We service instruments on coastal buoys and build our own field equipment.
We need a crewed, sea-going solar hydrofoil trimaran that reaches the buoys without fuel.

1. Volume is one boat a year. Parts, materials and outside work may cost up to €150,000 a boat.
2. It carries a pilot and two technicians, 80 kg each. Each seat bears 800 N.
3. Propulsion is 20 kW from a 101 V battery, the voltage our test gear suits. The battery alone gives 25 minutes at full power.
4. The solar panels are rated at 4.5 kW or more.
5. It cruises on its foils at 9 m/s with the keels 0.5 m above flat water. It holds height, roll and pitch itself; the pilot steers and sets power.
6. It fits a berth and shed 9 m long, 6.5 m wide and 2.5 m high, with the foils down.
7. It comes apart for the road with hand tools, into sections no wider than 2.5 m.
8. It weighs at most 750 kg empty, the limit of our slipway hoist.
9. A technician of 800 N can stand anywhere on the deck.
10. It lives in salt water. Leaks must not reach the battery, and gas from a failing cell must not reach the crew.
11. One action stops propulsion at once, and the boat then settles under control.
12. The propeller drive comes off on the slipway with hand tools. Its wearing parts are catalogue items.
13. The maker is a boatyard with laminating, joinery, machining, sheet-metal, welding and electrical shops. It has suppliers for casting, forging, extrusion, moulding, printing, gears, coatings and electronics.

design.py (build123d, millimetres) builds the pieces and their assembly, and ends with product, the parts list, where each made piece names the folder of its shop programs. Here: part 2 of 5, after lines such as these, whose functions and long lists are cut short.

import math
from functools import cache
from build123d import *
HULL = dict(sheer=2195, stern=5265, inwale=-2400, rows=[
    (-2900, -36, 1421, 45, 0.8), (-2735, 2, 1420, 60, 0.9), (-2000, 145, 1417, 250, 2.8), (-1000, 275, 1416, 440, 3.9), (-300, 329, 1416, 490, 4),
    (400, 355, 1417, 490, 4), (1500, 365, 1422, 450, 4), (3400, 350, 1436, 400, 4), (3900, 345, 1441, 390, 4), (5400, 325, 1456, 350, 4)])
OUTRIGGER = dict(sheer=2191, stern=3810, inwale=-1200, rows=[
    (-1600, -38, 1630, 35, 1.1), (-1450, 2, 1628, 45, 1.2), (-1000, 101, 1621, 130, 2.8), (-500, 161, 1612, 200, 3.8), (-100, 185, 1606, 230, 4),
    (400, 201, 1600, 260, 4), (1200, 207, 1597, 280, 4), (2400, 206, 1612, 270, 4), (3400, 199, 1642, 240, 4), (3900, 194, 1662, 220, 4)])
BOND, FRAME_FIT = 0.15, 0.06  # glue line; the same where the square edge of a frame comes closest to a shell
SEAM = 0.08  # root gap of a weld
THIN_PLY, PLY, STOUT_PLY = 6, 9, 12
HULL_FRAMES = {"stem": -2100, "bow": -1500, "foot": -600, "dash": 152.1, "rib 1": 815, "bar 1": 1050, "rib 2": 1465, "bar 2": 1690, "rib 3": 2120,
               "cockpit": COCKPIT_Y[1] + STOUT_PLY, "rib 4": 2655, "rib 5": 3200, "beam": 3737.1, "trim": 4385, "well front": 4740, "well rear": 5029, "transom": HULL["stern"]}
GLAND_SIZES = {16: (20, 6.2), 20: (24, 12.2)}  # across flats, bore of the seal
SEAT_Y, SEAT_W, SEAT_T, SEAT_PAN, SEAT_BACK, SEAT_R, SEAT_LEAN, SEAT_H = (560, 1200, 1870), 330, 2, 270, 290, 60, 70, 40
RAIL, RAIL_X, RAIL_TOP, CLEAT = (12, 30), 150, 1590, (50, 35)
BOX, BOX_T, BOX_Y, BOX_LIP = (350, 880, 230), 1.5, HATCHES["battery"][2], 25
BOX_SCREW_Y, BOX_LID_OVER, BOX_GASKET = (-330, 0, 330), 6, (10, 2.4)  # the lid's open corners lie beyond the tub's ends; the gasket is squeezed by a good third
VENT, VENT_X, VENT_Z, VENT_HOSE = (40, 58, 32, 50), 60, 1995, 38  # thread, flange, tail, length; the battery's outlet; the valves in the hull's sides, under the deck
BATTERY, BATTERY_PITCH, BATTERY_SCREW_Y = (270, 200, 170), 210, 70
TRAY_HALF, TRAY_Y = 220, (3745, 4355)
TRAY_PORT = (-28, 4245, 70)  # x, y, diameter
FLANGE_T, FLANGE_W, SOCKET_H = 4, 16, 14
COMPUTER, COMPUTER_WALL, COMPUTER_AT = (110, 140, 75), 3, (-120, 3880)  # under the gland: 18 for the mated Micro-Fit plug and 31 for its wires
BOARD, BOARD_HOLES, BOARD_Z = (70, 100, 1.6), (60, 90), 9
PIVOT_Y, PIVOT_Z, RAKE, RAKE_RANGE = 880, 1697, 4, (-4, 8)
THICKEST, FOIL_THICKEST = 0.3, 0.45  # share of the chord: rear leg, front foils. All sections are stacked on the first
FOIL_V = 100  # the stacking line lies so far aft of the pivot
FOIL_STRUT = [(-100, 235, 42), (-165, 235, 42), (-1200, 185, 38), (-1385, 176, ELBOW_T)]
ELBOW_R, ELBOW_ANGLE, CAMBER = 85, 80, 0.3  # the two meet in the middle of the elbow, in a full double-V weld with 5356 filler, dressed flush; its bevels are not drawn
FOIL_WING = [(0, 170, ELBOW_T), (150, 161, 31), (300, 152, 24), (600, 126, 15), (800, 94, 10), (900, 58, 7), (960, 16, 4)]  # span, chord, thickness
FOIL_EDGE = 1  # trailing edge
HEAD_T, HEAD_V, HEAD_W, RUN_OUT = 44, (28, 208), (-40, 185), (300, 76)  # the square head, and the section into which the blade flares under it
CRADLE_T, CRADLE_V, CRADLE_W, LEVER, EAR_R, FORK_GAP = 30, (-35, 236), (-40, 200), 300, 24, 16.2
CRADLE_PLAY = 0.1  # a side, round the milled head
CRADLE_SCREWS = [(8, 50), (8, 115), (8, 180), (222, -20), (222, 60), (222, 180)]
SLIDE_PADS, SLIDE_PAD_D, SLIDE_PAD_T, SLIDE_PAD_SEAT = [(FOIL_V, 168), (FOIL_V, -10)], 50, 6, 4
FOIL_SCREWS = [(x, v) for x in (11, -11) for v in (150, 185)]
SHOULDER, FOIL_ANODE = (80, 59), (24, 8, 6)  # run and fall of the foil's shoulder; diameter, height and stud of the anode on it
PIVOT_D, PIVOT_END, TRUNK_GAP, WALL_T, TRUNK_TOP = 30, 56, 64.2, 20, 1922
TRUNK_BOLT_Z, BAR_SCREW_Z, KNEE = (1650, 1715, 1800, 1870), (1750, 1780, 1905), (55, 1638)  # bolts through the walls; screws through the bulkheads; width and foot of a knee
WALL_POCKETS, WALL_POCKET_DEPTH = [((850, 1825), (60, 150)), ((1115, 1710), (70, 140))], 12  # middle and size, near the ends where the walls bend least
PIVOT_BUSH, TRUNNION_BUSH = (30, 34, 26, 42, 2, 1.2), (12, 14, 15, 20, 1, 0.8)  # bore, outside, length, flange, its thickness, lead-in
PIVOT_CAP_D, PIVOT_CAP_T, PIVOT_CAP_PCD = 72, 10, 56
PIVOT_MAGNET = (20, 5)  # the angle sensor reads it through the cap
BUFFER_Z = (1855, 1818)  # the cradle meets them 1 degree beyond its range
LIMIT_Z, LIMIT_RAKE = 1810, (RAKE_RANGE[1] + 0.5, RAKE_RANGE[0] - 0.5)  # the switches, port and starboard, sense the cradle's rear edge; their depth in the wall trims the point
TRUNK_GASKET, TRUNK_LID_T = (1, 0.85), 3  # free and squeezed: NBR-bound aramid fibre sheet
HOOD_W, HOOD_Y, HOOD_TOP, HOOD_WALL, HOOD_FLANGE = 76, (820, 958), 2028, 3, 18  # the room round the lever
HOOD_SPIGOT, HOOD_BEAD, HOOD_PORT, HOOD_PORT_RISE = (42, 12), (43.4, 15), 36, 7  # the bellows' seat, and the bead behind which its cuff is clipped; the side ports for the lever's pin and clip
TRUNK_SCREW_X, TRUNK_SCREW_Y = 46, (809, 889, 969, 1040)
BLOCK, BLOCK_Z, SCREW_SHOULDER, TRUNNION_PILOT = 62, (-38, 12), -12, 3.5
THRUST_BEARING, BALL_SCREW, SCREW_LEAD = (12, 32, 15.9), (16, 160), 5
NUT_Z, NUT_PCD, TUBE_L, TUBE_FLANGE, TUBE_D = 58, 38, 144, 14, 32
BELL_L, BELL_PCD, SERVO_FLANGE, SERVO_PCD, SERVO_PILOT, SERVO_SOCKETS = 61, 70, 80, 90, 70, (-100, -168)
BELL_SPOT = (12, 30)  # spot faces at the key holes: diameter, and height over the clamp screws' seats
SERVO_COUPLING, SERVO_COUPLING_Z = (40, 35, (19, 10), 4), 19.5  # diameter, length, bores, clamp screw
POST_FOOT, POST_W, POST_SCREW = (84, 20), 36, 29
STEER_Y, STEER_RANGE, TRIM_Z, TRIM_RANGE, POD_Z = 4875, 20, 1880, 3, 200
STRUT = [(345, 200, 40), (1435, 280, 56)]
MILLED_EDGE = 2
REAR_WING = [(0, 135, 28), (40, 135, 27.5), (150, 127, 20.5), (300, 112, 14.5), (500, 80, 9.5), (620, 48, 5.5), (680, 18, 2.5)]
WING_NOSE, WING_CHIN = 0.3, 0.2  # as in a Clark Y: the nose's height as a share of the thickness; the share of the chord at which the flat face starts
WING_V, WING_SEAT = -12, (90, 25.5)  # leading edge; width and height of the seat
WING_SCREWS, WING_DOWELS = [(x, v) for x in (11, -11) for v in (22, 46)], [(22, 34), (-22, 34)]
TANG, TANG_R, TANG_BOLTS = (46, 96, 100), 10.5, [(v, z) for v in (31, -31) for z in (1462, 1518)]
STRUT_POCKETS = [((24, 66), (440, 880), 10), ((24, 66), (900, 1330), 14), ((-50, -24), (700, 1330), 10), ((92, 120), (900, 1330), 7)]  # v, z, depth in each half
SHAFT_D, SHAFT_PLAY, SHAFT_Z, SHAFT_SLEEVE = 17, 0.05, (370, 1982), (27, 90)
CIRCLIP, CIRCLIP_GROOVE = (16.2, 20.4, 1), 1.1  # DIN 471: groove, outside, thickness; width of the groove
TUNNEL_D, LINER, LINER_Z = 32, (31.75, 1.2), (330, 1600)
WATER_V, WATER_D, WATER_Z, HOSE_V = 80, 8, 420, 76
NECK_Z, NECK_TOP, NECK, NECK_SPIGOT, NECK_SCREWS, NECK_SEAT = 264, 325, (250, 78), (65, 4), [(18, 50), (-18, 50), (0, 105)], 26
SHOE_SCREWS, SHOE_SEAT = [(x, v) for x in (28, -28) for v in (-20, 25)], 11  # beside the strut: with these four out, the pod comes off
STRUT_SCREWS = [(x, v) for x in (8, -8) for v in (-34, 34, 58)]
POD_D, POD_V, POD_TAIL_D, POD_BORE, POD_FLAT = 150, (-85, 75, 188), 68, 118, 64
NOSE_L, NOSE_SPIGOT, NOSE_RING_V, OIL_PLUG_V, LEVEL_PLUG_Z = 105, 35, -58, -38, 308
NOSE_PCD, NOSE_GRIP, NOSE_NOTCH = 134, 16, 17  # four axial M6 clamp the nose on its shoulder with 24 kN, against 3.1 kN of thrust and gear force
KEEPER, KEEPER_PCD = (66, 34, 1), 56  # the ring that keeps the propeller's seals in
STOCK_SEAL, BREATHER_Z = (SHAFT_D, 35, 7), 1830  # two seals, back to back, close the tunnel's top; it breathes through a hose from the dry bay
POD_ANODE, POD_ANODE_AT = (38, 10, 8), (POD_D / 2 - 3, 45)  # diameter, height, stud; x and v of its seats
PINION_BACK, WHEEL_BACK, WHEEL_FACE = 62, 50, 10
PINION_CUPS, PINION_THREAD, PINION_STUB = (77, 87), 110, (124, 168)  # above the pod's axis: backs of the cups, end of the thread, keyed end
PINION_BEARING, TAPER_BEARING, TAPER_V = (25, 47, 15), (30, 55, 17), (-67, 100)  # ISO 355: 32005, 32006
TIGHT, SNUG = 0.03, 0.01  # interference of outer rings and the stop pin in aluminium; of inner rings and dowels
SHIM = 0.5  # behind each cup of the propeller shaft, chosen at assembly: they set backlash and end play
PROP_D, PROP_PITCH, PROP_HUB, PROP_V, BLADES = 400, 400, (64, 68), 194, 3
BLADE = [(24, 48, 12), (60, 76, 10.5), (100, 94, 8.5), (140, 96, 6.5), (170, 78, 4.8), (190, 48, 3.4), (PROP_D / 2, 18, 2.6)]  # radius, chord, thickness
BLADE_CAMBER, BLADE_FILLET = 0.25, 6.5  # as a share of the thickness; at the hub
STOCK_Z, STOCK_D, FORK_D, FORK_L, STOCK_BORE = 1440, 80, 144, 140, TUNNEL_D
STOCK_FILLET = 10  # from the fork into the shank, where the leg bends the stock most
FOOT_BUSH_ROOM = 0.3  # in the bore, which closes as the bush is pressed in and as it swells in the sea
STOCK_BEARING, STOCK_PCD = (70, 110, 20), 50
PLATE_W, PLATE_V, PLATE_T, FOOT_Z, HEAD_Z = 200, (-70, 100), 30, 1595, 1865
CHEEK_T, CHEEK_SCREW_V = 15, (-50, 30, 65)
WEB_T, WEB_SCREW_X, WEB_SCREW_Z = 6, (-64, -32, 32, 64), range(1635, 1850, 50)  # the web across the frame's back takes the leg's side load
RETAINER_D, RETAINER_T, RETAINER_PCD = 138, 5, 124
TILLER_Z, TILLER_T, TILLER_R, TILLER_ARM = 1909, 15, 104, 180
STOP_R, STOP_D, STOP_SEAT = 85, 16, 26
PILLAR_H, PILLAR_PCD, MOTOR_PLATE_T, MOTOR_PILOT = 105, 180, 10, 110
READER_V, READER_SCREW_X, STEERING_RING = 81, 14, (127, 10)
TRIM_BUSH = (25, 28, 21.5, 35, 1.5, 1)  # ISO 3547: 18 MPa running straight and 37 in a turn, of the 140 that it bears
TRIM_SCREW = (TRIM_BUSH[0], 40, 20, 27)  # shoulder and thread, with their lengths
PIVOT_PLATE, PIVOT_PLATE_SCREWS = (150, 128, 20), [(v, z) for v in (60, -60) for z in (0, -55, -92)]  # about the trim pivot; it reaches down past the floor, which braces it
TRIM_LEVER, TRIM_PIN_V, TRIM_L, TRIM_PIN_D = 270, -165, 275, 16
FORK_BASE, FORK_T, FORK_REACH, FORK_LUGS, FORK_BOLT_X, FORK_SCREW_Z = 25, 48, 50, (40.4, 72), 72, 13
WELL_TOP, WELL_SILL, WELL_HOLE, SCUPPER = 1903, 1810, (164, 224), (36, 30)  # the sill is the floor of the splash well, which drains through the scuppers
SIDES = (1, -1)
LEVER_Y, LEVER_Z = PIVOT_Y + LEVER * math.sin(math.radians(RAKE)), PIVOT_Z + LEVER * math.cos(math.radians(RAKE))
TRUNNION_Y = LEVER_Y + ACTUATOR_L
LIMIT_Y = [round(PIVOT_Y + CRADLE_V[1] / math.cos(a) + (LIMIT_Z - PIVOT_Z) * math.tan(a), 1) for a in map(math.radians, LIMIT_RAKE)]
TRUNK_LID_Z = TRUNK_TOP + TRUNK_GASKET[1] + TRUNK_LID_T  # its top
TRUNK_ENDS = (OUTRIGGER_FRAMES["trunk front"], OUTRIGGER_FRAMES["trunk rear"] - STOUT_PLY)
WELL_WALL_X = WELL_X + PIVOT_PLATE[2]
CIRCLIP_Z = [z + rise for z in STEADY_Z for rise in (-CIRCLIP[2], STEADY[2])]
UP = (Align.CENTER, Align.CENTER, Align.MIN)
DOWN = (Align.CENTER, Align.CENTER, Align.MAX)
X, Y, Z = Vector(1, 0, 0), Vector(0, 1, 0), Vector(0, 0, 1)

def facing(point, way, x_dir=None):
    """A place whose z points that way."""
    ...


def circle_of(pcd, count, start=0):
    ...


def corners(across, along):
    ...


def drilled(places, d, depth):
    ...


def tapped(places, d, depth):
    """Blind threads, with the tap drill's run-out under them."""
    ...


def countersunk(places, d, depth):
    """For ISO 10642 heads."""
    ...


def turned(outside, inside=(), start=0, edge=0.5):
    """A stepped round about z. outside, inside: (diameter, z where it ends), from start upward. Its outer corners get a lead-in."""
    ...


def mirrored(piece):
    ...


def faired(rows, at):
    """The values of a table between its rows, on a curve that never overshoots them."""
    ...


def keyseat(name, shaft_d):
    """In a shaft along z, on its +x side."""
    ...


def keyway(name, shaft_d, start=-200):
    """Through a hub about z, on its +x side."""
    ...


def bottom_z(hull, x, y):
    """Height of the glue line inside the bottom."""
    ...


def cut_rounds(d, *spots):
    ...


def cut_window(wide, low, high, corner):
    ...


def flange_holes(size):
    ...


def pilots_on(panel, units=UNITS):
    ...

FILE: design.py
def seat_line(radius):
    """Pan, bend and back of a seat at that radius of the bend, in (aft, up) from the front of the sole's bearing."""
    middle, lean = Vector(SEAT_PAN, SEAT_H + SEAT_T + SEAT_R), math.radians(SEAT_LEAN)
    bend = [middle + Vector(math.sin(a), -math.cos(a)) * radius for a in (0, lean / 2, lean)]
    return Vector(0, bend[0].Y), bend, bend[2] + Vector(math.cos(lean), math.sin(lean)) * SEAT_BACK


def make_seat():
    with BuildPart() as seat:
        with BuildSketch(Plane.YZ):
            with BuildLine():
                faces = [seat_line(SEAT_R), seat_line(SEAT_R + SEAT_T)]
                for front, bend, top in faces:
                    Line(front, bend[0])
                    ThreePointArc(*bend)
                    Line(bend[2], top)
                Line(faces[0][0], faces[1][0])
                Line(faces[0][2], faces[1][2])
            make_face()
        extrude(amount=SEAT_W / 2, both=True)
        fillet([e for e in seat.edges() if abs(e.length - SEAT_T) < 0.01], SEAT_R / 2)
    return seat.part


def make_seat_cheek():
    front, bend, top = seat_line(SEAT_R + SEAT_T + BOND)
    back = bend[2] + (top - bend[2]) * 0.85
    with BuildPart() as cheek:
        with BuildSketch():
            with BuildLine():
                Polyline(bend[0], front, (0, 0), (back.X + 20, 0), (back.X + 20, back.Y), back, bend[2])
                ThreePointArc(*bend)
            make_face()
        extrude(amount=PLY, dir=Z)
    return cheek.part


def battery_ys():
    return [(k - 1.5) * BATTERY_PITCH for k in range(4)]


def battery_screws():
    return [(x, y + v) for y in battery_ys() for x, v in corners(2 * RAIL_X, 2 * BATTERY_SCREW_Y)]


def tray_screws():
    return [(s * RAIL_X, y) for s in SIDES for y in (TRAY_Y[0] + 14, TRAY_Y[1] - 14)]


def make_floor_rail():
    """Along y, its top on z = 0."""
    front, rear = HULL_FRAMES["rib 4"] - PLY, HULL_FRAMES["trim"] - STOUT_PLY
    screws = {BOX_Y + y for _, y in battery_screws()} | {y for _, y in tray_screws()}
    with BuildPart() as rail:
        with BuildSketch(Plane.XZ.offset(-rear)):
            Rectangle(*RAIL, align=(Align.CENTER, Align.MAX))
        extrude(amount=rear - front)
        tapped([(0, y, 0) for y in screws], 5, 13)
    return rail.part


def make_rail_cleat():
    with BuildPart() as cleat:
        Box(*CLEAT, STOUT_PLY, align=UP)
    return cleat.part


def make_tray():
    front, rear = TRAY_Y
    with BuildPart() as tray:
        with BuildSketch():
            with Locations((0, (front + rear) / 2)):
                RectangleRounded(2 * TRAY_HALF, rear - front, 15)
            cut_rounds(5.5, *tray_screws())
            cut_rounds(3, *pilots_on("tray"), *[(COMPUTER_AT[0] + x, COMPUTER_AT[1] + y) for x, y in flange_holes(COMPUTER)])
            cut_rounds(TRAY_PORT[2], TRAY_PORT[:2])
        extrude(amount=STOUT_PLY)
    return tray.part


def channel(wide, high):
    """The section of a sheet with two sides folded up at a radius of its thickness."""
    with BuildSketch() as section:
        with Locations((0, high)):
            RectangleRounded(wide, 2 * high, 2 * BOX_T)
            RectangleRounded(wide - 2 * BOX_T, 2 * (high - BOX_T), BOX_T, mode=Mode.SUBTRACT)
        Rectangle(2 * wide, 2 * high, mode=Mode.INTERSECT)
    return section.sketch


def box_lid_size():
    return BOX[0] + 2 * BOX_T + 0.4, BOX[1] + 2 * (BOX_T + BOX_LID_OVER), BOX_LIP


def box_screw_places(wide, z):
    return [facing((s * wide / 2, y, z), X * s) for y in BOX_SCREW_Y for s in SIDES]


def box_glands(thread):
    """Over the two end modules: M20 for their posts, M16 for their cell taps."""
    return [((BATTERY[0] / 2 - 35) * (thread == 20), y) for y in battery_ys()[::3]]


def make_battery_box():
    with BuildPart() as box:
        extrude(Plane.XZ * channel(BOX[0], BOX[2]), amount=BOX[1] / 2, both=True)
        drilled([(x, y, BOX_T) for x, y in battery_screws()], 5.5, BOX_T)
        drilled(box_screw_places(BOX[0], BOX[2] + 2 * BOX_T - BOX_LIP + 9), 3.2, BOX_T)
    return box.part


def make_battery_box_end():
    """Welded in all round, so that the box is a watertight tub."""
    with BuildPart() as end:
        with BuildSketch() as outline:
            with Locations((0, BOX[2])):
                Rectangle(BOX[0] - 2 * (BOX_T + SEAM), BOX[2] - BOX_T - SEAM, align=(Align.CENTER, Align.MAX))
            fillet(outline.vertices().group_by(Axis.Y)[0], BOX_T)
        extrude(amount=BOX_T)
    return end.part


def make_battery_lid():
    """Upside down, as it is folded. Gas from a failing cell leaves by the outlet alone, and goes overboard."""
    wide, long, high = box_lid_size()
    with BuildPart() as lid:
        for plane, span, length in ((Plane.XZ, wide, long), (Plane.YZ, long, wide)):
            extrude(plane * channel(span, high), amount=length / 2 - 3 * BOX_T, both=True)
        for thread in GLAND_SIZES:
            drilled([(x, y, BOX_T) for x, y in box_glands(thread)], thread + 0.4, BOX_T)
        drilled([(VENT_X, 0, BOX_T)], VENT[0] + 0.4, BOX_T)
        drilled(box_screw_places(wide, BOX_LIP - 9), 4.5, BOX_T)
    return lid.part


def make_battery_gasket():
    """Silicone foam, between the lid and the tub's rim."""
    wide, thick = BOX_GASKET
    with BuildPart() as gasket:
        with BuildSketch():
            Rectangle(BOX[0], BOX[1] + wide / 2)
            RectangleRounded(BOX[0] - 2 * wide, BOX[1] - 2 * wide, wide / 2, mode=Mode.SUBTRACT)
        extrude(amount=thick)
    return gasket.part


def computer_posts():
    return corners(COMPUTER[0] - 10, COMPUTER[1] - 10)


def make_computer_box():
    wide, long, high = COMPUTER
    with BuildPart() as box:
        with BuildSketch():
            RectangleRounded(wide, long + 2 * FLANGE_W, 5)
            cut_rounds(4.5, *flange_holes(COMPUTER))
        extrude(amount=FLANGE_T)
        with BuildSketch():
            RectangleRounded(wide, long, 5)
            Rectangle(wide - 2 * COMPUTER_WALL, long - 2 * COMPUTER_WALL, mode=Mode.SUBTRACT)
            with Locations(*computer_posts()):
                Circle(4.5)
        extrude(amount=high)
        with Locations(*corners(*BOARD_HOLES)):
            Cylinder(3.5, BOARD_Z, align=UP)
        drilled([(x, y, high) for x, y in computer_posts()], 2.3, 10)
        drilled([(x, y, BOARD_Z) for x, y in corners(*BOARD_HOLES)], 2.3, 7)
    return box.part


def make_computer_lid():
    with BuildPart() as lid:
        with BuildSketch():
            RectangleRounded(*COMPUTER[:2], 5)
            cut_rounds(3.2, *computer_posts())
            cut_rounds(20.4, (0, 0))
        extrude(amount=COMPUTER_WALL)
    return lid.part


def make_flight_board():
    with BuildPart() as board:
        with BuildSketch():
            Rectangle(*BOARD[:2])
            cut_rounds(3.2, *corners(*BOARD_HOLES))
        extrude(amount=BOARD[2])
    return board.part


# ======== Foils

def half_thickness(u, thick, edge):
    """NACA four-digit section at the share u of its chord, opened to a blunt trailing edge."""
    naca = 5 * (0.2969 * math.sqrt(u) - 0.126 * u - 0.3516 * u ** 2 + 0.2843 * u ** 3 - 0.1036 * u ** 4)
    return thick * naca + edge / 2 * (max(u - THICKEST, 0) / (1 - THICKEST)) ** 2


def laminar_half_thickness(u, thick, edge):
    """A hydrofoil section with an even suction: elliptic nose, cubic run."""
    run = (u - FOIL_THICKEST) / (1 - FOIL_THICKEST)
    return thick / 2 * math.sqrt(1 - (1 - u / FOIL_THICKEST) ** 2) if run < 0 else edge / 2 + (thick - edge) / 2 * (1 - 1.5 * run ** 2 + 0.5 * run ** 3)


def foil_section(origin, normal, chord, thick, edge, camber=0.0, half=half_thickness):
    """Its chord runs along y, with the stacking line at the origin."""
    shares = [(k / 10) ** 2 for k in range(11)]
    points = [Vector(origin) + Y * (chord * (u - THICKEST)) + normal * (s * half(u, thick, edge) + camber * half(u, thick, 0))
              for s, run in ((1, shares[::-1]), (-1, shares[1:])) for u in run]
    return Wire([Edge.make_spline(points, parameters=list(range(len(points)))), Edge.make_line(points[-1], points[0])])


@cache
def foil_lofts():
    """The port L-foil: run-out, strut, both halves of the elbow and drooping wing, with its stacking line in the plane y = 0."""
    def rib(origin, normal, chord, thick, camber):
        return foil_section(origin, normal, chord, thick, FOIL_EDGE, camber, laminar_half_thickness)

    top, chord, thick = FOIL_STRUT[0]
    run_out = []
    for share in (k / 6 for k in range(6, -1, -1)):
        longer, thicker = (RUN_OUT[0] - chord) * share ** 2, (RUN_OUT[1] - thick) * share ** 2
        run_out.append(rib((0, (THICKEST - FOIL_THICKEST) * longer, top + (HEAD_W[0] - top) * share), -X, chord + longer, thick + thicker, 0))
    low, chord, thick = FOIL_STRUT[-1]
    elbow = []
    for share in (k / 8 for k in range(9)):
        turn = math.radians(ELBOW_ANGLE * share)
        normal = Vector(-math.cos(turn), 0, math.sin(turn))
        root = Vector(-ELBOW_R, 0, low) - normal * ELBOW_R
        elbow.append(rib(root, normal, chord + (FOIL_WING[0][1] - chord) * share, thick + (FOIL_WING[0][2] - thick) * share, CAMBER * share))
    spans = [FOIL_WING[-1][0] * math.sin(k * math.pi / 28) / math.sin(11 * math.pi / 28) for k in range(12)]
    return [Solid.make_loft(run_out), Solid.make_loft([rib((0, 0, w), -X, c, t, 0) for w, c, t in FOIL_STRUT], ruled=True), Solid.make_loft(elbow[:5]),
            Solid.make_loft(elbow[4:]), Solid.make_loft([rib(root + normal.cross(Y) * s, normal, *faired(FOIL_WING, s), CAMBER) for s in spans])]


def foil_head_outline():
    """Seen from the side, with the shoulder that falls to the trailing edge."""
    (front, rear), top, foot = (v - FOIL_V for v in HEAD_V), HEAD_W[1], FOIL_STRUT[0][0] - 5
    with BuildSketch(Plane.YZ) as outline:
        Polygon((front, top), (front, foot), (rear + SHOULDER[0], foot), (rear, foot + SHOULDER[1]), (rear, top), align=None)
        fillet(outline.vertices().group_by(Axis.Y)[1], 12)
    return outline.sketch


def foil_anode_place():
    run, fall = SHOULDER
    return facing((0, HEAD_V[1] - FOIL_V + 0.3 * run, FOIL_STRUT[0][0] - 5 + 0.7 * fall), (0, fall, run))


@cache
def make_port_foil_strut():
    run_out, *blade = foil_lofts()[:3]
    low, top = HEAD_W
    with BuildPart() as foil:
        add(run_out)
        extrude(foil_head_outline(), amount=HEAD_T / 2, both=True, mode=Mode.INTERSECT)
        with Locations((0, sum(HEAD_V) / 2 - FOIL_V, low)):
            Box(HEAD_T, HEAD_V[1] - HEAD_V[0], top - low, align=UP)
        for length in blade:
            add(length)
        tapped([(x, v - FOIL_V, top) for x, v in FOIL_SCREWS], 8, 21)
        tapped([foil_anode_place()], FOIL_ANODE[2], 11)
    return foil.part


def make_starboard_foil_strut():
    return mirrored(make_port_foil_strut())


@cache
def make_port_foil_wing():
    with BuildPart() as wing:
        for length in foil_lofts()[3:]:
            add(length)
    return wing.part


def make_starboard_foil_wing():
    return mirrored(make_port_foil_wing())


def cradle_socket():
    """Seen from the side, with its corners relieved. The foil's lift bears on its roof."""
    middle, wide, top = sum(HEAD_V) / 2, HEAD_V[1] - HEAD_V[0] + 2 * CRADLE_PLAY, HEAD_W[1]
    with BuildSketch(Plane.YZ) as socket:
        with Locations((middle, top)):
            Rectangle(wide, top - CRADLE_W[0] + 12, align=(Align.CENTER, Align.MAX))
        with Locations(*[(middle + s * (wide / 2 - 4), top - 4) for s in SIDES]):
            Circle(6.5)
    return socket.sketch


def make_cradle(side):
    """Half of the sleeve round a foil's head, with the lever. The screws go in from port."""
    (front, rear), (low, top), out = CRADLE_V, CRADLE_W, X * side
    outer = lambda spots: [facing((side * CRADLE_T, v, w), out) for v, w in spots]
    with BuildPart() as cradle:
        with BuildSketch(Plane.YZ) as outline:
            with BuildLine():
                Polyline((-EAR_R, LEVER), (front, top), (front, low), (rear, low), (rear, top), (EAR_R, top), (EAR_R, LEVER))
                CenterArc((0, LEVER), EAR_R, 0, 180)
            make_face()
            fillet([v for v in outline.vertices() if v.Y < top + 1], 11)
        extrude(amount=CRADLE_T, dir=out)
        extrude(cradle_socket(), amount=HEAD_T / 2 + CRADLE_PLAY, dir=out, mode=Mode.SUBTRACT)
        with Locations((0, 0, LEVER)):
            Box(FORK_GAP, 4 * EAR_R, 2 * EAR_R + 12, mode=Mode.SUBTRACT)
        drilled(outer([(0, 0)]), PIVOT_D, CRADLE_T)
        chamfer([e for e in cradle.edges().filter_by(GeomType.CIRCLE) if abs(e.radius - PIVOT_D / 2) < 0.01], 0.5)
        drilled(outer([(0, LEVER)]), 12, CRADLE_T)
        drilled(outer(SLIDE_PADS), SLIDE_PAD_D, SLIDE_PAD_SEAT)
        drilled(outer(CRADLE_SCREWS), 9 if side > 0 else 8, CRADLE_T)
        if side > 0:
            drilled(outer(CRADLE_SCREWS), 15, 9)
        drilled([facing((side * CRADLE_T / 2, 0, low), -Z)], 8, -low)  # set screw on the pin's flat
        drilled([(x, v, top) for x, v in FOIL_SCREWS if x * side > 0], 9, top - HEAD_W[1])
    return cradle.part


def make_slide_pad():
    return turned([(SLIDE_PAD_D + 0.08, SLIDE_PAD_T)])


def make_pivot_pin():
    """One in each half of the cradle, short enough to be pushed out inside the hull."""
    with BuildPart() as pin:
        add(turned([(PIVOT_D - 0.06, PIVOT_END)], start=1, edge=1))
        drilled([(0, 0, PIVOT_END)], PIVOT_MAGNET[0] + 0.1, PIVOT_MAGNET[1])  # the angle sensor's magnet
        with Locations((PIVOT_D / 2, 0, CRADLE_T / 2)):
            Box(4, PIVOT_D, 14, mode=Mode.SUBTRACT)
    return pin.part


def make_pivot_cap():
    """Blind, piloted on the bush's end, with the O-ring's gland."""
    with BuildPart() as cap:
        add(turned([(PIVOT_CAP_D, PIVOT_CAP_T)], [(39.4, 1.6), (PIVOT_BUSH[1] + 0.1, 4.5), (0, PIVOT_CAP_T)], edge=0.3))
        with Locations(*circle_of(PIVOT_CAP_PCD, 4, 45)):
            Hole(2.75)
    return cap.part


def trunk_bolts():
    return [(y + s * WALL_T / 2, z) for y, s in zip(TRUNK_ENDS, SIDES) for z in TRUNK_BOLT_Z]


def trunk_foot(y):
    return bottom_z(OUTRIGGER, TRUNK_GAP / 2 + WALL_T, y)


def make_trunk_wall(side):
    """Flat: its x is the boat's y, its y the boat's z. The cap's screws end blind, so that no water passes its O-ring."""
    front, rear = TRUNK_ENDS
    outer = lambda spots: [facing((y, z, WALL_T * (side > 0)), Z * side) for y, z in spots]
    with BuildPart() as wall:
        with BuildSketch():
            Polygon((front, trunk_foot(front)), (rear, trunk_foot(rear)), (rear, TRUNK_TOP), (front, TRUNK_TOP), align=None)
            cut_rounds(PIVOT_BUSH[1], (PIVOT_Y, PIVOT_Z))
            cut_rounds(12, (LIMIT_Y[side < 0], LIMIT_Z))
        extrude(amount=WALL_T)
        with BuildSketch(Plane.XY.offset(WALL_T * (side > 0))):
            for middle, size in WALL_POCKETS:
                with Locations(middle):
                    RectangleRounded(*size, 20)
        extrude(amount=-side * WALL_POCKET_DEPTH, mode=Mode.SUBTRACT)
        countersunk(outer(trunk_bolts()), 8, WALL_T)
        tapped(outer([(PIVOT_Y + y, PIVOT_Z + z) for y, z in circle_of(PIVOT_CAP_PCD, 4, 45)]), 5, 13)
        tapped([facing((TRUNNION_Y + s * POST_SCREW, TRUNK_TOP, WALL_T / 2), Y) for s in SIDES], 8, 28)
        tapped([facing((y, TRUNK_TOP, WALL_T / 2 + side * (TRUNK_SCREW_X - (TRUNK_GAP + WALL_T) / 2)), Y) for y in TRUNK_SCREW_Y], 4, 14)
    return wall.part


def make_trunk_bar(end):
    """Bolted and bonded between the walls, the two bars close the trunk into a box. Flat: its y is the boat's z, and its top looks into the trunk."""
    foot = round(trunk_foot(TRUNK_ENDS[end]))
    with BuildPart() as bar:
        with Locations((0, foot)):
            Box(TRUNK_GAP, TRUNK_TOP - foot, WALL_T, align=(Align.CENTER, Align.MIN, Align.MIN))
        tapped([facing((s * TRUNK_GAP / 2, z, WALL_T / 2), X * s) for s in SIDES for z in TRUNK_BOLT_Z], 8, 22)
        tapped([facing((0, z, 0), -Z) for z in BAR_SCREW_Z], 8, 13)
        tapped([(0, BUFFER_Z[end], WALL_T)], 6, 12)
    return bar.part


def make_trunk_knee():
    """Bonded to a bulkhead's face, a pair houses the trunk's end: the foil's sideways moment bears on their edges."""
    wide, foot = KNEE
    with BuildPart() as knee:
        with BuildSketch():
            Polygon((0, foot), (wide, foot + wide), (wide, TRUNK_TOP), (0, TRUNK_TOP), align=None)
        extrude(amount=STOUT_PLY)
    return knee.part


def trunk_screws(ys=TRUNK_SCREW_Y):
    return [(s * TRUNK_SCREW_X, y) for y in ys for s in SIDES]


def post_screws():
    return [(x, TRUNNION_Y + y) for x, y in corners(TRUNK_GAP + WALL_T, 2 * POST_SCREW)]


def make_trunk_lid(thick=TRUNK_LID_T):
    """The lid or its gasket. With hood and bellows they shut the sea into the trunk; the lever rises through the window."""
    front, rear = TRUNK_ENDS
    with BuildPart() as lid:
        with BuildSketch():
            with Locations((0, (front + rear) / 2)):
                RectangleRounded(TRUNK_GAP + 2 * WALL_T, rear - front - 2, 3)
            cut_window(TRUNK_GAP, *HOOD_Y, 3)
            cut_rounds(4.5, *trunk_screws())
            cut_rounds(9, *post_screws())
        extrude(amount=thick)
    return lid.part


def hood_ports():
    return [facing((s * (HOOD_W / 2 + HOOD_WALL), LEVER_Y, LEVER_Z + HOOD_PORT_RISE), X * s) for s in SIDES]


def hood_spigot():
    return facing((0, HOOD_Y[1] + HOOD_WALL, LEVER_Z), Y)


def make_trunk_hood():
    """Bonded to the lid and screwed down with it. The push tube comes in through the spigot."""
    long, base = HOOD_Y[1] - HOOD_Y[0], Plane((0, sum(HOOD_Y) / 2, TRUNK_LID_Z))
    with BuildPart() as hood:
        with BuildSketch(base):
            RectangleRounded(HOOD_W + 2 * HOOD_WALL, long + 2 * HOOD_WALL, 2 * HOOD_WALL)
        extrude(amount=HOOD_TOP + HOOD_WALL - TRUNK_LID_Z)
        fillet(hood.edges().group_by(Axis.Z)[-1], HOOD_WALL)
        with BuildSketch(base):
            RectangleRounded(TRUNK_GAP + 2 * WALL_T, long + 2 * HOOD_FLANGE, 3)
        extrude(amount=FLANGE_T)
        with Locations(hood_spigot()):
            add(turned([HOOD_SPIGOT, HOOD_BEAD], start=-HOOD_WALL, edge=0.6))
        with BuildSketch(base):
            RectangleRounded(HOOD_W, long, HOOD_WALL)
        extrude(amount=HOOD_TOP - TRUNK_LID_Z, mode=Mode.SUBTRACT)
        drilled([hood_spigot() * Pos(0, 0, HOOD_BEAD[1])], HOOD_SPIGOT[0] - 2 * HOOD_WALL, HOOD_BEAD[1] + HOOD_WALL)
        drilled(hood_ports(), HOOD_PORT, HOOD_WALL)
        drilled([(x, y, TRUNK_LID_Z + FLANGE_T) for x, y in trunk_screws(TRUNK_SCREW_Y[:-1])], 4.5, FLANGE_T)
    return hood.part


def make_actuator_post():
    """Flat, about the trunnion."""
    foot = TRUNK_LID_Z - LEVER_Z
    with BuildPart() as post:
        with BuildSketch() as outline:
            Circle(POST_W / 2)
            with Locations((0, foot)):
                Rectangle(POST_W, -foot, align=(Align.CENTER, Align.MIN))
                Rectangle(*POST_FOOT, align=(Align.CENTER, Align.MIN))
            fillet([v for v in outline.vertices().group_by(Axis.Y)[1] if abs(v.X) < POST_SCREW], 4.2)
            cut_rounds(TRUNNION_BUSH[1], (0, 0))
        extrude(amount=WALL_T)
        drilled([facing((s * POST_SCREW, foot + POST_FOOT[1], WALL_T / 2), Y) for s in SIDES], 9, POST_FOOT[1])
    return post.part

def make_bearing_block():
    back, front = BLOCK_Z
    with BuildPart() as block:
        with BuildSketch(Plane.XY.offset(back)):
            RectangleRounded(BLOCK, BLOCK, 4)
        extrude(amount=front - back)
        Hole(11)
        drilled([facing((0, 0, back), -Z)], THRUST_BEARING[1], SCREW_SHOULDER - back)
        chamfer(block.faces().sort_by(Axis.Z)[0].inner_wires()[0].edges(), 0.5)
        drilled([(x, y, front) for x, y in circle_of(BELL_PCD, 4, 45)], 5.5, front - back)
        for d, depth in ((12, TRUNNION_PILOT), (10, BLOCK / 2)):
            drilled([facing(X * s * BLOCK / 2, X * s) for s in SIDES], d, depth)
    return block.part


def make_motor_bell():
    """Its spigot clamps the bearing's outer ring; its recess pilots the servo."""
    spigot = SCREW_SHOULDER - THRUST_BEARING[2] - BLOCK_Z[0]
    with BuildPart() as bell:
        add(turned([(104, 14), (82, BELL_L), (THRUST_BEARING[1] - 0.06, BELL_L + spigot)], [(SERVO_PILOT, 4), (56, BELL_L - 5), (26, BELL_L + spigot)]))
        drilled([(x, y, 14) for x, y in circle_of(SERVO_PCD, 4, 45)], 6, 14)
        tapped([(x, y, BELL_L) for x, y in circle_of(BELL_PCD, 4, 45)], 5, 13)
        with Locations((0, 0, SERVO_COUPLING_Z)), Locations(*clamp_screw_places(SERVO_COUPLING)):
            Cylinder(3.5, SERVO_PILOT, align=UP, mode=Mode.SUBTRACT)  # for the coupling's screws and their key
            with Locations((0, 0, BELL_SPOT[1])):
                Cylinder(BELL_SPOT[0] / 2, SERVO_PILOT, align=UP, mode=Mode.SUBTRACT)
    return bell.part


def make_push_tube():
    """From the ball nut's flange (DIN 69051) to the rod end."""
    with BuildPart() as push:
        add(turned([(48, TUBE_FLANGE), (TUBE_D, 48), (26, TUBE_L)], [(28.1, 42), (18, TUBE_L - 22), (0, TUBE_L)]))
        Hole(6)
        drilled([facing((x, y, 0), -Z) for x, y in circle_of(NUT_PCD, 4, 45)], 5, TUBE_FLANGE)
    return push.part


# ======== Rear leg

def strut_sections():
    return [foil_section((0, 0, z), X, chord, thick, MILLED_EDGE) for z, chord, thick in STRUT]


def tang_outline():
    with BuildSketch(Plane.YZ) as outline:
        with Locations((0, STRUT[1][0])):
            Rectangle(TANG[1] + 2 * TANG_R, TANG[2], align=(Align.CENTER, Align.MIN))
            with GridLocations(TANG[1] + 4 * TANG_R, 0, 2, 1):
                RectangleRounded(4 * TANG_R, 2 * TANG[2], TANG_R, align=(Align.CENTER, Align.MIN), mode=Mode.SUBTRACT)
    return outline.sketch


@cache
def make_strut_port_half():
    foot, head = STRUT[0][0], STRUT[1][0]
    with BuildPart() as half:
        add(Solid.make_loft(strut_sections(), ruled=True))
        extrude(tang_outline(), amount=TANG[0] / 2 - 0.05, both=True)
        drilled([(0, 0, head + TANG[2])], TUNNEL_D, head)  # the drive shaft's tunnel
        drilled([(0, WATER_V, head)], WATER_D, head - WATER_Z)  # cooling water rises here
        with Locations((0, WATER_V, WATER_Z)):
            Cylinder(WATER_D / 2 + 1, STRUT[1][2], rotation=(0, 90, 0), mode=Mode.SUBTRACT)
        for (front, rear), (low, high), depth in STRUT_POCKETS:
            with BuildSketch(Plane.YZ):
                with Locations(((front + rear) / 2, (low + high) / 2)):
                    RectangleRounded(rear - front, high - low, 12)
            extrude(amount=depth, both=True, mode=Mode.SUBTRACT)
        tapped([facing((x, v, foot), -Z) for x, v in STRUT_SCREWS], 8, 26)
        split(bisect_by=Plane.YZ)
        drilled(tang_bolt_places(), 12.5, TANG[0])
    return half.part


def make_strut_starboard_half():
    return mirrored(make_strut_port_half())


def wing_section(x):
    """The rear wing's back and the chin under its round nose, each from the straight leading edge aft. Its flat face lies on z = 0."""
    chord, thick = faired(REAR_WING, abs(x))
    nose, land, shares = WING_NOSE * thick, MILLED_EDGE / 2, [(k / 10) ** 2 for k in range(11)]
    back = [Vector(x, WING_V + chord * u, foot + 2 * half_thickness(u, thick - foot, 0)) for u in shares for foot in [nose if u < THICKEST else land]]
    return back, [Vector(x, WING_V + chord * WING_CHIN * u, nose * (1 - math.sqrt(u) * (1.4 - 0.4 * u))) for u in shares]


@cache
def wing_blank():
    tip, sections = REAR_WING[-1][0], []
    for x in (tip * math.sin(k * math.pi / 30) / math.sin(12 * math.pi / 30) for k in range(-12, 13)):
        back, chin = wing_section(x)
        heel = Vector(x, back[-1].Y, 0)
        sections.append(Wire([Edge.make_spline(back, parameters=list(range(11))), Edge.make_line(back[-1], heel), Edge.make_line(heel, chin[-1]),
                              Edge.make_spline(chin[::-1], parameters=list(range(11)))]))
    return Solid.make_loft(sections)


def make_rear_wing():
    wide, seat = WING_SEAT
    with BuildPart() as wing:
        add(wing_blank())
        with Locations((0, 0, seat)):
            Box(wide, 2 * REAR_WING[0][1], seat, align=UP, mode=Mode.SUBTRACT)
        countersunk([facing((x, v, 0), -Z) for x, v in WING_SCREWS], 8, seat)
        drilled([(x, v, seat) for x, v in WING_DOWELS], 6, seat)  # through, so that the reamer goes on into the pod
    return wing.part


def neck_outline(z):
    return Face(foil_section((0, 0, z), X, *NECK, 2 * MILLED_EDGE))


def level_plug_place():
    """The oil is filled to this hole, and covers both of the pinion's bearings."""
    return facing((NECK[1] / 2, 0, LEVEL_PLUG_Z), X)


def make_neck():
    """Holds the pinion's two taper bearings back to back. It is open to the tunnel, into which warm oil swells."""
    low, cup = NECK_Z - NECK_SPIGOT[1], PINION_BEARING[1] - TIGHT
    with BuildPart() as neck:
        extrude(neck_outline(NECK_Z), amount=NECK_TOP - NECK_Z, dir=Z)
        with Locations((0, 0, low)):
            Cylinder(NECK_SPIGOT[0] / 2 - 0.03, NECK_SPIGOT[1], align=UP)
        drilled([facing((0, 0, low), -Z)], cup, POD_Z + PINION_CUPS[0] - low)
        chamfer(neck.faces().sort_by(Axis.Z)[0].inner_wires()[0].edges(), 0.5)
        for d, depth in ((41, NECK_TOP - low), (cup, NECK_TOP - POD_Z - PINION_CUPS[1]), (PINION_BEARING[1] + 5.4, 1.6)):  # shoulder, seat, O-ring gland
            drilled([(0, 0, NECK_TOP)], d, depth)
        chamfer(neck.edges().filter_by(GeomType.CIRCLE).filter_by_position(Axis.Z, NECK_TOP - 2, NECK_TOP - 1).sort_by(SortBy.RADIUS)[0], 0.5)
        drilled([(x, v, NECK_TOP) for x, v in NECK_SCREWS], 9, NECK_TOP - NECK_Z)
        drilled([(x, v, NECK_TOP) for x, v in NECK_SCREWS], 15, NECK_TOP - NECK_Z - NECK_SEAT)
        tapped([(x, v, NECK_TOP) for x, v in SHOE_SCREWS], 8, 21)
        drilled([level_plug_place() * Pos(0, 0, 1)], 8, NECK[1] / 2)
    return neck.part


def make_shoe():
    """The strut's foot flange, screwed and bonded to it from below. Its spigot pilots the neck."""
    top, low = STRUT[0][0], NECK_TOP - NECK_SPIGOT[1]
    with BuildPart() as shoe:
        extrude(neck_outline(NECK_TOP), amount=top - NECK_TOP, dir=Z)
        with Locations((0, 0, low)):
            Cylinder(PINION_BEARING[1] / 2 - 0.05, NECK_SPIGOT[1], align=UP)
        drilled([(0, 0, top)], SHAFT_SLEEVE[0] + 2, top - low)
        drilled([(0, 0, top)], TUNNEL_D, top - LINER_Z[0])
        screws = [facing((x, v, top), Z) for x, v in SHOE_SCREWS] + [facing((x, v, NECK_TOP), -Z) for x, v in STRUT_SCREWS]
        drilled(screws, 9, top - NECK_TOP)
        drilled(screws, 14, top - NECK_TOP - SHOE_SEAT)
    return shoe.part


def nose_screw_places(ahead):
    return [facing((x, POD_V[0] - ahead, z), -Y) for x, z in circle_of(NOSE_PCD, 4, 45)]


def keeper_screw_places(behind):
    return [facing((x, POD_V[2] + behind, z), Y) for x, z in circle_of(KEEPER_PCD, 4, 45)]


def drain_plug_place():
    """In the gear chamber's floor: the oil is pumped in and drained here. Both plugs go in with sealant."""
    return facing((0, OIL_PLUG_V, 0.5 - POD_D / 2), -Z)


def pod_anode_places():
    return [facing((s * POD_ANODE_AT[0], POD_ANODE_AT[1], 0), X * s) for s in SIDES]


def pod_blank():
    """As turned, about y."""
    (front, shoulder, tail), r, bore, seat = POD_V, POD_D / 2, POD_BORE / 2, TAPER_V[1] + TAPER_BEARING[2] + SHIM
    cup, seals, chamber = (TAPER_BEARING[1] - TIGHT) / 2, tail - 15, 35
    with BuildPart() as pod:
        with BuildSketch():
            with BuildLine():
                TangentArc((r, shoulder), (POD_TAIL_D / 2, tail), tangent=(0, 1))
                Polyline((POD_TAIL_D / 2, tail), (21, tail), (20, tail - 1), (20, seals), (18, seals), (18, seat + 3), (24, seat + 3), (24, seat), (cup, seat),
                         (cup, TAPER_V[1] - 2), (cup + 0.5, TAPER_V[1] - 4), (chamber, TAPER_V[1] - 14), (chamber, 12), (bore, 12), (bore, front + 2), (bore + 1, front), (r, front), (r, shoulder))
            make_face()
        revolve(axis=Axis.Y)
    return pod.part


def make_pod():
    top = NECK_Z - POD_Z
    with BuildPart() as pod:
        add(pod_blank())
        with Locations((0, -THICKEST * NECK[0] - 3, top)):
            Box(POD_D, 300, 20, align=(Align.CENTER, Align.MIN, Align.MIN), mode=Mode.SUBTRACT)
        with Locations((0, WING_V - 8, -POD_FLAT)):
            Box(POD_D, 300, 20, align=(Align.CENTER, Align.MIN, Align.MAX), mode=Mode.SUBTRACT)
        drilled([(0, 0, top)], NECK_SPIGOT[0], top - 10)
        drilled([(0, 0, top)], NECK_SPIGOT[0] + 5.4, 1.6)  # O-ring gland
        tapped([(x, v, top) for x, v in NECK_SCREWS], 8, 17)
        tapped([facing((x, v, -POD_FLAT), -Z) for x, v in WING_SCREWS], 8, 22)
        drilled([facing((x, v, -POD_FLAT), -Z) for x, v in WING_DOWELS], 6 - SNUG, 10)
        drilled([drain_plug_place() * Pos(0, 0, 1)], 8, POD_D / 2)
        with Locations(*pod_anode_places()):
            Cylinder(POD_ANODE[0] / 2 + 1, POD_ANODE[1], align=UP, mode=Mode.SUBTRACT)
        tapped(pod_anode_places(), POD_ANODE[2], 12)
        tapped(nose_screw_places(0), 6, 16)
        tapped(keeper_screw_places(0), 3, 9)
    return pod.part


def nose_blank():
    front, r, spigot, cup = POD_V[0], POD_D / 2, POD_BORE / 2 - 0.03, (TAPER_BEARING[1] - TIGHT) / 2
    end, seat, floor = front + NOSE_SPIGOT, TAPER_V[0] - SHIM, TAPER_V[0] - 90
    with BuildPart() as nose:
        with BuildSketch():
            with BuildLine():
                flank = TangentArc((r, front), (18, front - NOSE_L + 5), tangent=(0, -1))
                RadiusArc(flank @ 1, (0, front - NOSE_L), 35)
                Polyline((r, front), (spigot, front), (spigot, NOSE_RING_V - 2), (spigot - 2.3, NOSE_RING_V - 2), (spigot - 2.3, NOSE_RING_V + 2), (spigot, NOSE_RING_V + 2),
                         (spigot, end - 1), (spigot - 1, end), (cup + 0.5, end), (cup, end - 0.5), (cup, seat), (24, seat), (24, floor), (0, floor), (0, front - NOSE_L))
            make_face()
        revolve(axis=Axis.Y)
    return nose.part


def make_nose():
    with BuildPart() as nose:
        add(nose_blank())
        drilled(nose_screw_places(NOSE_GRIP), 6.6, NOSE_GRIP)
        with BuildSketch(Plane.XZ.offset(NOSE_GRIP - POD_V[0])):
            with PolarLocations(NOSE_PCD / 2 + NOSE_NOTCH / 2, 4, 45):
                SlotCenterToCenter(NOSE_NOTCH, NOSE_NOTCH)
        extrude(amount=NOSE_L, mode=Mode.SUBTRACT)
    return nose.part


def make_keeper_ring():
    return flat_ring(*KEEPER, 3.4, circle_of(KEEPER_PCD, 4, 45))


def propeller_shaft_journals():
    """The ground rounds: the seat of the front cone and the wheel, that of the rear cone, and the seals' land. Diameter, from, to."""
    seat, step = TAPER_BEARING[0] + SNUG, TAPER_V[1] + TAPER_BEARING[2]
    return [(seat, TAPER_V[0], -WHEEL_FACE), (seat, TAPER_V[1], step), (25, step, PROP_V - 7)]


def propeller_shaft_blank(stock=0):
    """About z, which points aft. The rear cone passes clear over the seals' land, which has a lead-in for their lips."""
    front, rear, land = ((d + 2 * stock, end) for d, _, end in propeller_shaft_journals())
    thread = PROP_V + PROP_HUB[1] - 2
    with BuildPart() as shaft:
        add(turned([front, (37, TAPER_V[1]), rear], start=TAPER_V[0]))
        with Locations((0, 0, land[1])):
            Cylinder(land[0] / 2, land[1] - rear[1], align=DOWN)
            Cone(land[0] / 2, 11.7, 3, align=UP)
        add(turned([(19.96, thread), (13, thread + 4), (16, thread + 40)], start=land[1]))
    return shaft.part


def make_propeller_shaft():
    with BuildPart() as shaft:
        add(propeller_shaft_blank())
        keyseat("wheel", TAPER_BEARING[0])
        keyseat("propeller", 20)
    return shaft.part


def make_thrust_washer():
    return turned([(44, 4)], [(20.1, 4)], edge=0.3)


def blade_section(radius, chord, thick):
    """A cambered ellipse, set at the pitch of that radius."""
    angle = math.atan(PROP_PITCH / (2 * math.pi * radius))
    along, back = Vector(0, math.cos(angle), -math.sin(angle)), Vector(0, -math.sin(angle), -math.cos(angle))
    points = [Vector(radius, 0, PROP_HUB[1] / 2) + along * (chord / 2 * u) + back * (thick * (v / 2 + BLADE_CAMBER * v * v)) for u, v in circle_of(2, 16, -90)]
    return Wire([Edge.make_spline(points, periodic=True, parameters=list(range(len(points) + 1)))])


def propeller_blade():
    return Solid.make_loft([blade_section(*row) for row in BLADE])


def make_propeller():
    """Left-handed, about z, which points aft."""
    with BuildPart() as propeller:
        Cylinder(PROP_HUB[0] / 2, PROP_HUB[1], align=UP, rotation=(0, 0, 60))
        with PolarLocations(0, BLADES):
            add(propeller_blade())
        hub = propeller.faces().filter_by(GeomType.CYLINDER)[0]
        fillet([edge for root in hub.inner_wires() for edge in root.edges()], BLADE_FILLET)
        Hole(10)
        keyway("propeller", 20)
    return propeller.part


def drive_shaft_ends():
    """Radius and z. The bar is h6 shafting; its ends are eased, so that the steady bearings slide up to their seats."""
    (low, high), r = SHAFT_Z, (SHAFT_D - SHAFT_PLAY) / 2
    return [(r - 0.4, low), (r, low + 1), (r, circlip_grooves()[0][0])], [(r, circlip_grooves()[-1][1]), (r, high - 1), (r - 0.4, high)]


def circlip_grooves():
    return [(z + (CIRCLIP[2] - CIRCLIP_GROOVE) / 2, z + (CIRCLIP[2] + CIRCLIP_GROOVE) / 2) for z in CIRCLIP_Z]


def make_drive_shaft():
    lower, upper = drive_shaft_ends()
    grooves = [(d / 2, z) for a, b in circlip_grooves() for d, z in ((SHAFT_D, a), (CIRCLIP[0], a), (CIRCLIP[0], b), (SHAFT_D, b))]
    with BuildPart() as shaft:
        with BuildSketch(Plane.XZ):
            Polygon((0, SHAFT_Z[0]), *lower, *grooves[1:-1], *upper, (0, SHAFT_Z[1]), align=None)
        revolve(axis=Axis.Z)
        keyseat("sleeve", SHAFT_D)
        keyseat("coupling", SHAFT_D)
    return shaft.part


def shaft_sleeve_blank():
    return turned([SHAFT_SLEEVE], [(SHAFT_D, SHAFT_SLEEVE[1])])


def make_shaft_sleeve():
    """Keyed and bonded to the drive shaft; it slides onto the pinion's keyed end."""
    with BuildPart() as sleeve:
        add(shaft_sleeve_blank())
        keyway("sleeve", SHAFT_D)
    return sleeve.part


def make_liner():
    """Bonded into shoe, strut and stock, it keeps the sea out of the drive shaft's tunnel, which is the gear oil's air space."""
    return turned([(LINER[0], LINER_Z[1])], [(LINER[0] - 2 * LINER[1], LINER_Z[1])], start=LINER_Z[0], edge=0)


def stock_blank():
    shoulder = STOCK_Z + FORK_L
    with BuildPart() as blank:
        add(turned([(FORK_D, shoulder), (STOCK_D - 0.1, HEAD_Z + PLATE_T - STOCK_BEARING[2]), (STOCK_BEARING[0], TILLER_Z)],
                   [(STOCK_BORE, TILLER_Z - 2 * STOCK_SEAL[2] - 1), (STOCK_SEAL[1], TILLER_Z)], start=STOCK_Z, edge=1))
        fillet(blank.edges().filter_by(GeomType.CIRCLE).filter_by_position(Axis.Z, shoulder - 0.5, shoulder + 0.5).sort_by(SortBy.RADIUS)[0], STOCK_FILLET)
    return blank.part


def tang_bolt_places():
    return [facing((TANG[0] / 2 + 14, v, z), X) for v, z in TANG_BOLTS]


def breather_place():
    return facing((0, 0.05 - STOCK_D / 2, BREATHER_Z), -Y)


def make_stock():
    with BuildPart() as stock:
        add(stock_blank())
        with BuildSketch(Plane.XZ):
            with Locations((0, STRUT[1][0])):
                RectangleRounded(TANG[0], 2 * (TANG[2] + TANG_R), TANG_R)
        extrude(amount=FORK_D, both=True, mode=Mode.SUBTRACT)
        with Locations(*tang_bolt_places()):
            Cylinder(10, FORK_D / 2, align=UP, mode=Mode.SUBTRACT)
        drilled(tang_bolt_places(), 12.5, TANG[0])
        drilled(tang_bolt_places(), 12, FORK_D)
        drilled([breather_place()], 8, STOCK_D / 2)
        tapped([(x, y, TILLER_Z) for x, y in circle_of(STOCK_PCD, 6, 30)], 8, 18)
        drilled([(x, y, TILLER_Z) for x, y in circle_of(STOCK_PCD, 2)], 6 - SNUG, 10)  # dowels share the steering torque with the clamped faces
    return stock.part


def cheek_screw_places(z, x):
    return [facing((s * x, v, z + PLATE_T / 2), X * s) for v in CHEEK_SCREW_V for s in SIDES]


def frame_plate(bore):
    with BuildPart() as plate:
        with Locations((0, sum(PLATE_V) / 2)):
            Box(PLATE_W, PLATE_V[1] - PLATE_V[0], PLATE_T, align=UP)
        Hole(bore / 2)
        tapped(cheek_screw_places(0, PLATE_W / 2), 8, 20)
        tapped([facing((x, PLATE_V[1], PLATE_T / 2), Y) for x in WEB_SCREW_X], 8, 16)
    return plate.part


def make_foot_plate():
    with BuildPart() as plate:
        add(frame_plate(STOCK_D + 10))
        chamfer(plate.faces().sort_by(Axis.Z)[0].inner_wires()[0].edges(), 1)
        drilled([(0, HOSE_V, PLATE_T)], 36, PLATE_T)  # the cooling hose
    return plate.part


def make_head_plate():
    with BuildPart() as plate:
        add(frame_plate(STOCK_BEARING[1] - 10))
        drilled([(0, 0, PLATE_T)], *STOCK_BEARING[1:])
        chamfer(plate.faces().sort_by(Axis.Z)[-1].inner_wires()[0].edges(), 0.5)
        tapped([(x, y, PLATE_T) for x, y in circle_of(RETAINER_PCD, 4, 60)], 6, 13)
        tapped([facing((s * PLATE_W / 2, 0, TRIM_Z - HEAD_Z), X * s) for s in SIDES], TRIM_SCREW[2], TRIM_SCREW[3] + 4)
        tapped([facing((s * READER_SCREW_X, READER_V, 0), -Z) for s in SIDES], 3, 8)
        drilled([(0, STOP_R, PLATE_T)], STOP_D - TIGHT, STOP_SEAT)
    return plate.part


def fork_screw_spots():
    return [(TRIM_PIN_V + FORK_REACH - FORK_BASE / 2, TRIM_Z + TRIM_LEVER + s * FORK_SCREW_Z) for s in SIDES]


def make_cheek(side):
    """A side of the steering frame with the trim lever. Flat: its x is v, its y the boat's z."""
    (front, rear), top, (horn, _) = PLATE_V, TILLER_Z - 4, fork_screw_spots()[0]
    lever = TRIM_Z + TRIM_LEVER
    with BuildPart() as cheek:
        with BuildSketch() as outline:
            Polygon((front, FOOT_Z), (rear, FOOT_Z), (rear, top), (front + 5, top), (horn + 22, lever + 30), (horn - 22, lever + 30), (front - 110, TRIM_Z + 10),
                    (front - 50, WELL_SILL + 5), (front, WELL_SILL - 100), align=None)
            fillet(outline.vertices(), 6)
            with Locations(((front + rear) / 2, (FOOT_Z + top) / 2 - 30)):
                RectangleRounded(90, 170, 40, mode=Mode.SUBTRACT)
            cut_rounds(TRIM_BUSH[0], (0, TRIM_Z))
            cut_rounds(11, *fork_screw_spots())
        extrude(amount=CHEEK_T)
        countersunk([facing((v, z + PLATE_T / 2, CHEEK_T * (side > 0)), Z * side) for v in CHEEK_SCREW_V for z in (FOOT_Z, HEAD_Z)], 8, CHEEK_T)
        tapped([facing((rear, z, CHEEK_T / 2), X) for z in WEB_SCREW_Z], 8, 16)
    return cheek.part


def web_screws():
    return [(x, z + PLATE_T / 2) for x in WEB_SCREW_X for z in (FOOT_Z, HEAD_Z)] + [(s * (PLATE_W + CHEEK_T) / 2, z) for s in SIDES for z in WEB_SCREW_Z]


def make_frame_web():
    """Flat: its y is the boat's z."""
    with BuildPart() as web:
        with BuildSketch():
            with Locations((0, FOOT_Z)):
                RectangleRounded(PLATE_W + 2 * CHEEK_T, HEAD_Z + PLATE_T - FOOT_Z, 6, align=(Align.CENTER, Align.MIN))
            cut_rounds(8.4, *web_screws())
        extrude(amount=WEB_T)
    return web.part


def make_foot_bush():
    """Its flange is shut in between the plate and the stock's shoulder, and is countersunk to clear the fillet."""
    bore, foot = STOCK_D + FOOT_BUSH_ROOM, STOCK_Z + FORK_L + 1 - FOOT_Z
    with BuildPart() as bush:
        add(turned([(STOCK_D + 28, 0), (STOCK_D + 10.08, PLATE_T)], [(bore, PLATE_T)], start=foot, edge=1))
        with Locations((0, 0, foot)):
            Cone(bore / 2 + STOCK_FILLET, bore / 2, STOCK_FILLET, align=UP, mode=Mode.SUBTRACT)
    return bush.part


def flat_ring(outside, inside, thick, hole, spots):
    with BuildPart() as ring:
        with BuildSketch():
            Circle(outside / 2)
            cut_rounds(inside, (0, 0))
            cut_rounds(hole, *spots)
        extrude(amount=thick)
    return ring.part


def make_retainer():
    """Takes the rear wing's lift from the bearing's outer ring."""
    return flat_ring(RETAINER_D, STOCK_BEARING[1] - 10, RETAINER_T, 6.6, circle_of(RETAINER_PCD, 4, 60))


def make_motor_plate():
    return flat_ring(2 * TILLER_R, MOTOR_PILOT + 0.3, MOTOR_PLATE_T, 9, circle_of(PILLAR_PCD, 4, 45))


def make_stock_spacer():
    high = TILLER_Z - HEAD_Z - PLATE_T
    return turned([(STOCK_D, high)], [(STOCK_BEARING[0] + 0.2, high)])


def make_pillar():
    return turned([(22, PILLAR_H)], [(11, PILLAR_H)], edge=0)


def make_tiller():
    """The ends of its curved slot are the steering stops."""
    with BuildPart() as tiller:
        with BuildSketch() as outline:
            Circle(TILLER_R)
            with Locations((TILLER_ARM / 2, 0)):
                SlotCenterToCenter(TILLER_ARM, 36)
            fillet([v for v in outline.vertices() if 0 < v.X < TILLER_R and abs(v.Y) > 1], 15)
            SlotArc(CenterArc((0, 0), STOP_R, 90.2 - STEER_RANGE, 2 * STEER_RANGE - 0.4, mode=Mode.PRIVATE), STOP_D + 0.6, mode=Mode.SUBTRACT)
            cut_rounds(STOCK_BORE, (0, 0))
            cut_rounds(9, *circle_of(STOCK_PCD, 6, 30))
            cut_rounds(6, *circle_of(STOCK_PCD, 2))
            cut_rounds(8, (TILLER_ARM, 0), *circle_of(PILLAR_PCD, 4, 45))
        extrude(amount=TILLER_T)
    return tiller.part


def make_trim_fork():
    """The clevis at either end of the trim actuator, about its pin; its back lies toward +y."""
    gap, wide = FORK_LUGS
    with BuildPart() as fork:
        with BuildSketch() as outline:
            with Locations((0, FORK_REACH)):
                Rectangle(PLATE_W, FORK_BASE, align=(Align.CENTER, Align.MAX))
                Rectangle(wide, FORK_REACH + 22, align=(Align.CENTER, Align.MAX))
            Rectangle(gap, 2 * (FORK_REACH - FORK_BASE), mode=Mode.SUBTRACT)
            fillet([v for v in outline.vertices().group_by(Axis.Y)[1] if abs(v.X) < wide], 8.5)
        extrude(amount=FORK_T / 2, both=True)
        drilled([facing((wide / 2, 0, 0), X)], TRIM_PIN_D, wide)
        drilled([facing((s * FORK_BOLT_X, FORK_REACH, 0), Y) for s in SIDES], 12, FORK_BASE)
        tapped([facing((x, FORK_REACH - FORK_BASE / 2, z), X * x) for x, z in corners(PLATE_W, 2 * FORK_SCREW_Z)], 10, 22)
    return fork.part


def make_well_wall():
    """One panel from the trim bulkhead past the pivot, so that it takes the trim actuator's whole force; ahead of the well it stands on the floor.
    Flat: its x is the boat's y, its y the boat's z."""
    bulkhead, front, rear = HULL_FRAMES["trim"], HULL_FRAMES["well front"], HULL_FRAMES["well rear"] - PLY
    foot = [(y, bottom_z(HULL, WELL_WALL_X + STOUT_PLY, y)) for y in (front, rear)]
    with BuildPart() as wall:
        with BuildSketch():
            Polygon((bulkhead, WELL_SILL), (front, WELL_SILL), *foot, (rear, WELL_TOP), (front + 30, WELL_TOP), (bulkhead + 105, HULL["sheer"]), (bulkhead, HULL["sheer"]), align=None)
            with Locations((STEER_Y, WELL_TOP)):  # room for the pivot screw's head
                SlotCenterToCenter(2 * (WELL_TOP - TRIM_Z), TRIM_BUSH[3] + 6, rotation=90, mode=Mode.SUBTRACT)
            cut_rounds(8.4, *[(STEER_Y + v, TRIM_Z + z) for v, z in PIVOT_PLATE_SCREWS])
            with Locations((rear, WELL_SILL)):
                Rectangle(*SCUPPER, align=(Align.MAX, Align.MIN), mode=Mode.SUBTRACT)
        extrude(amount=STOUT_PLY)
    return wall.part
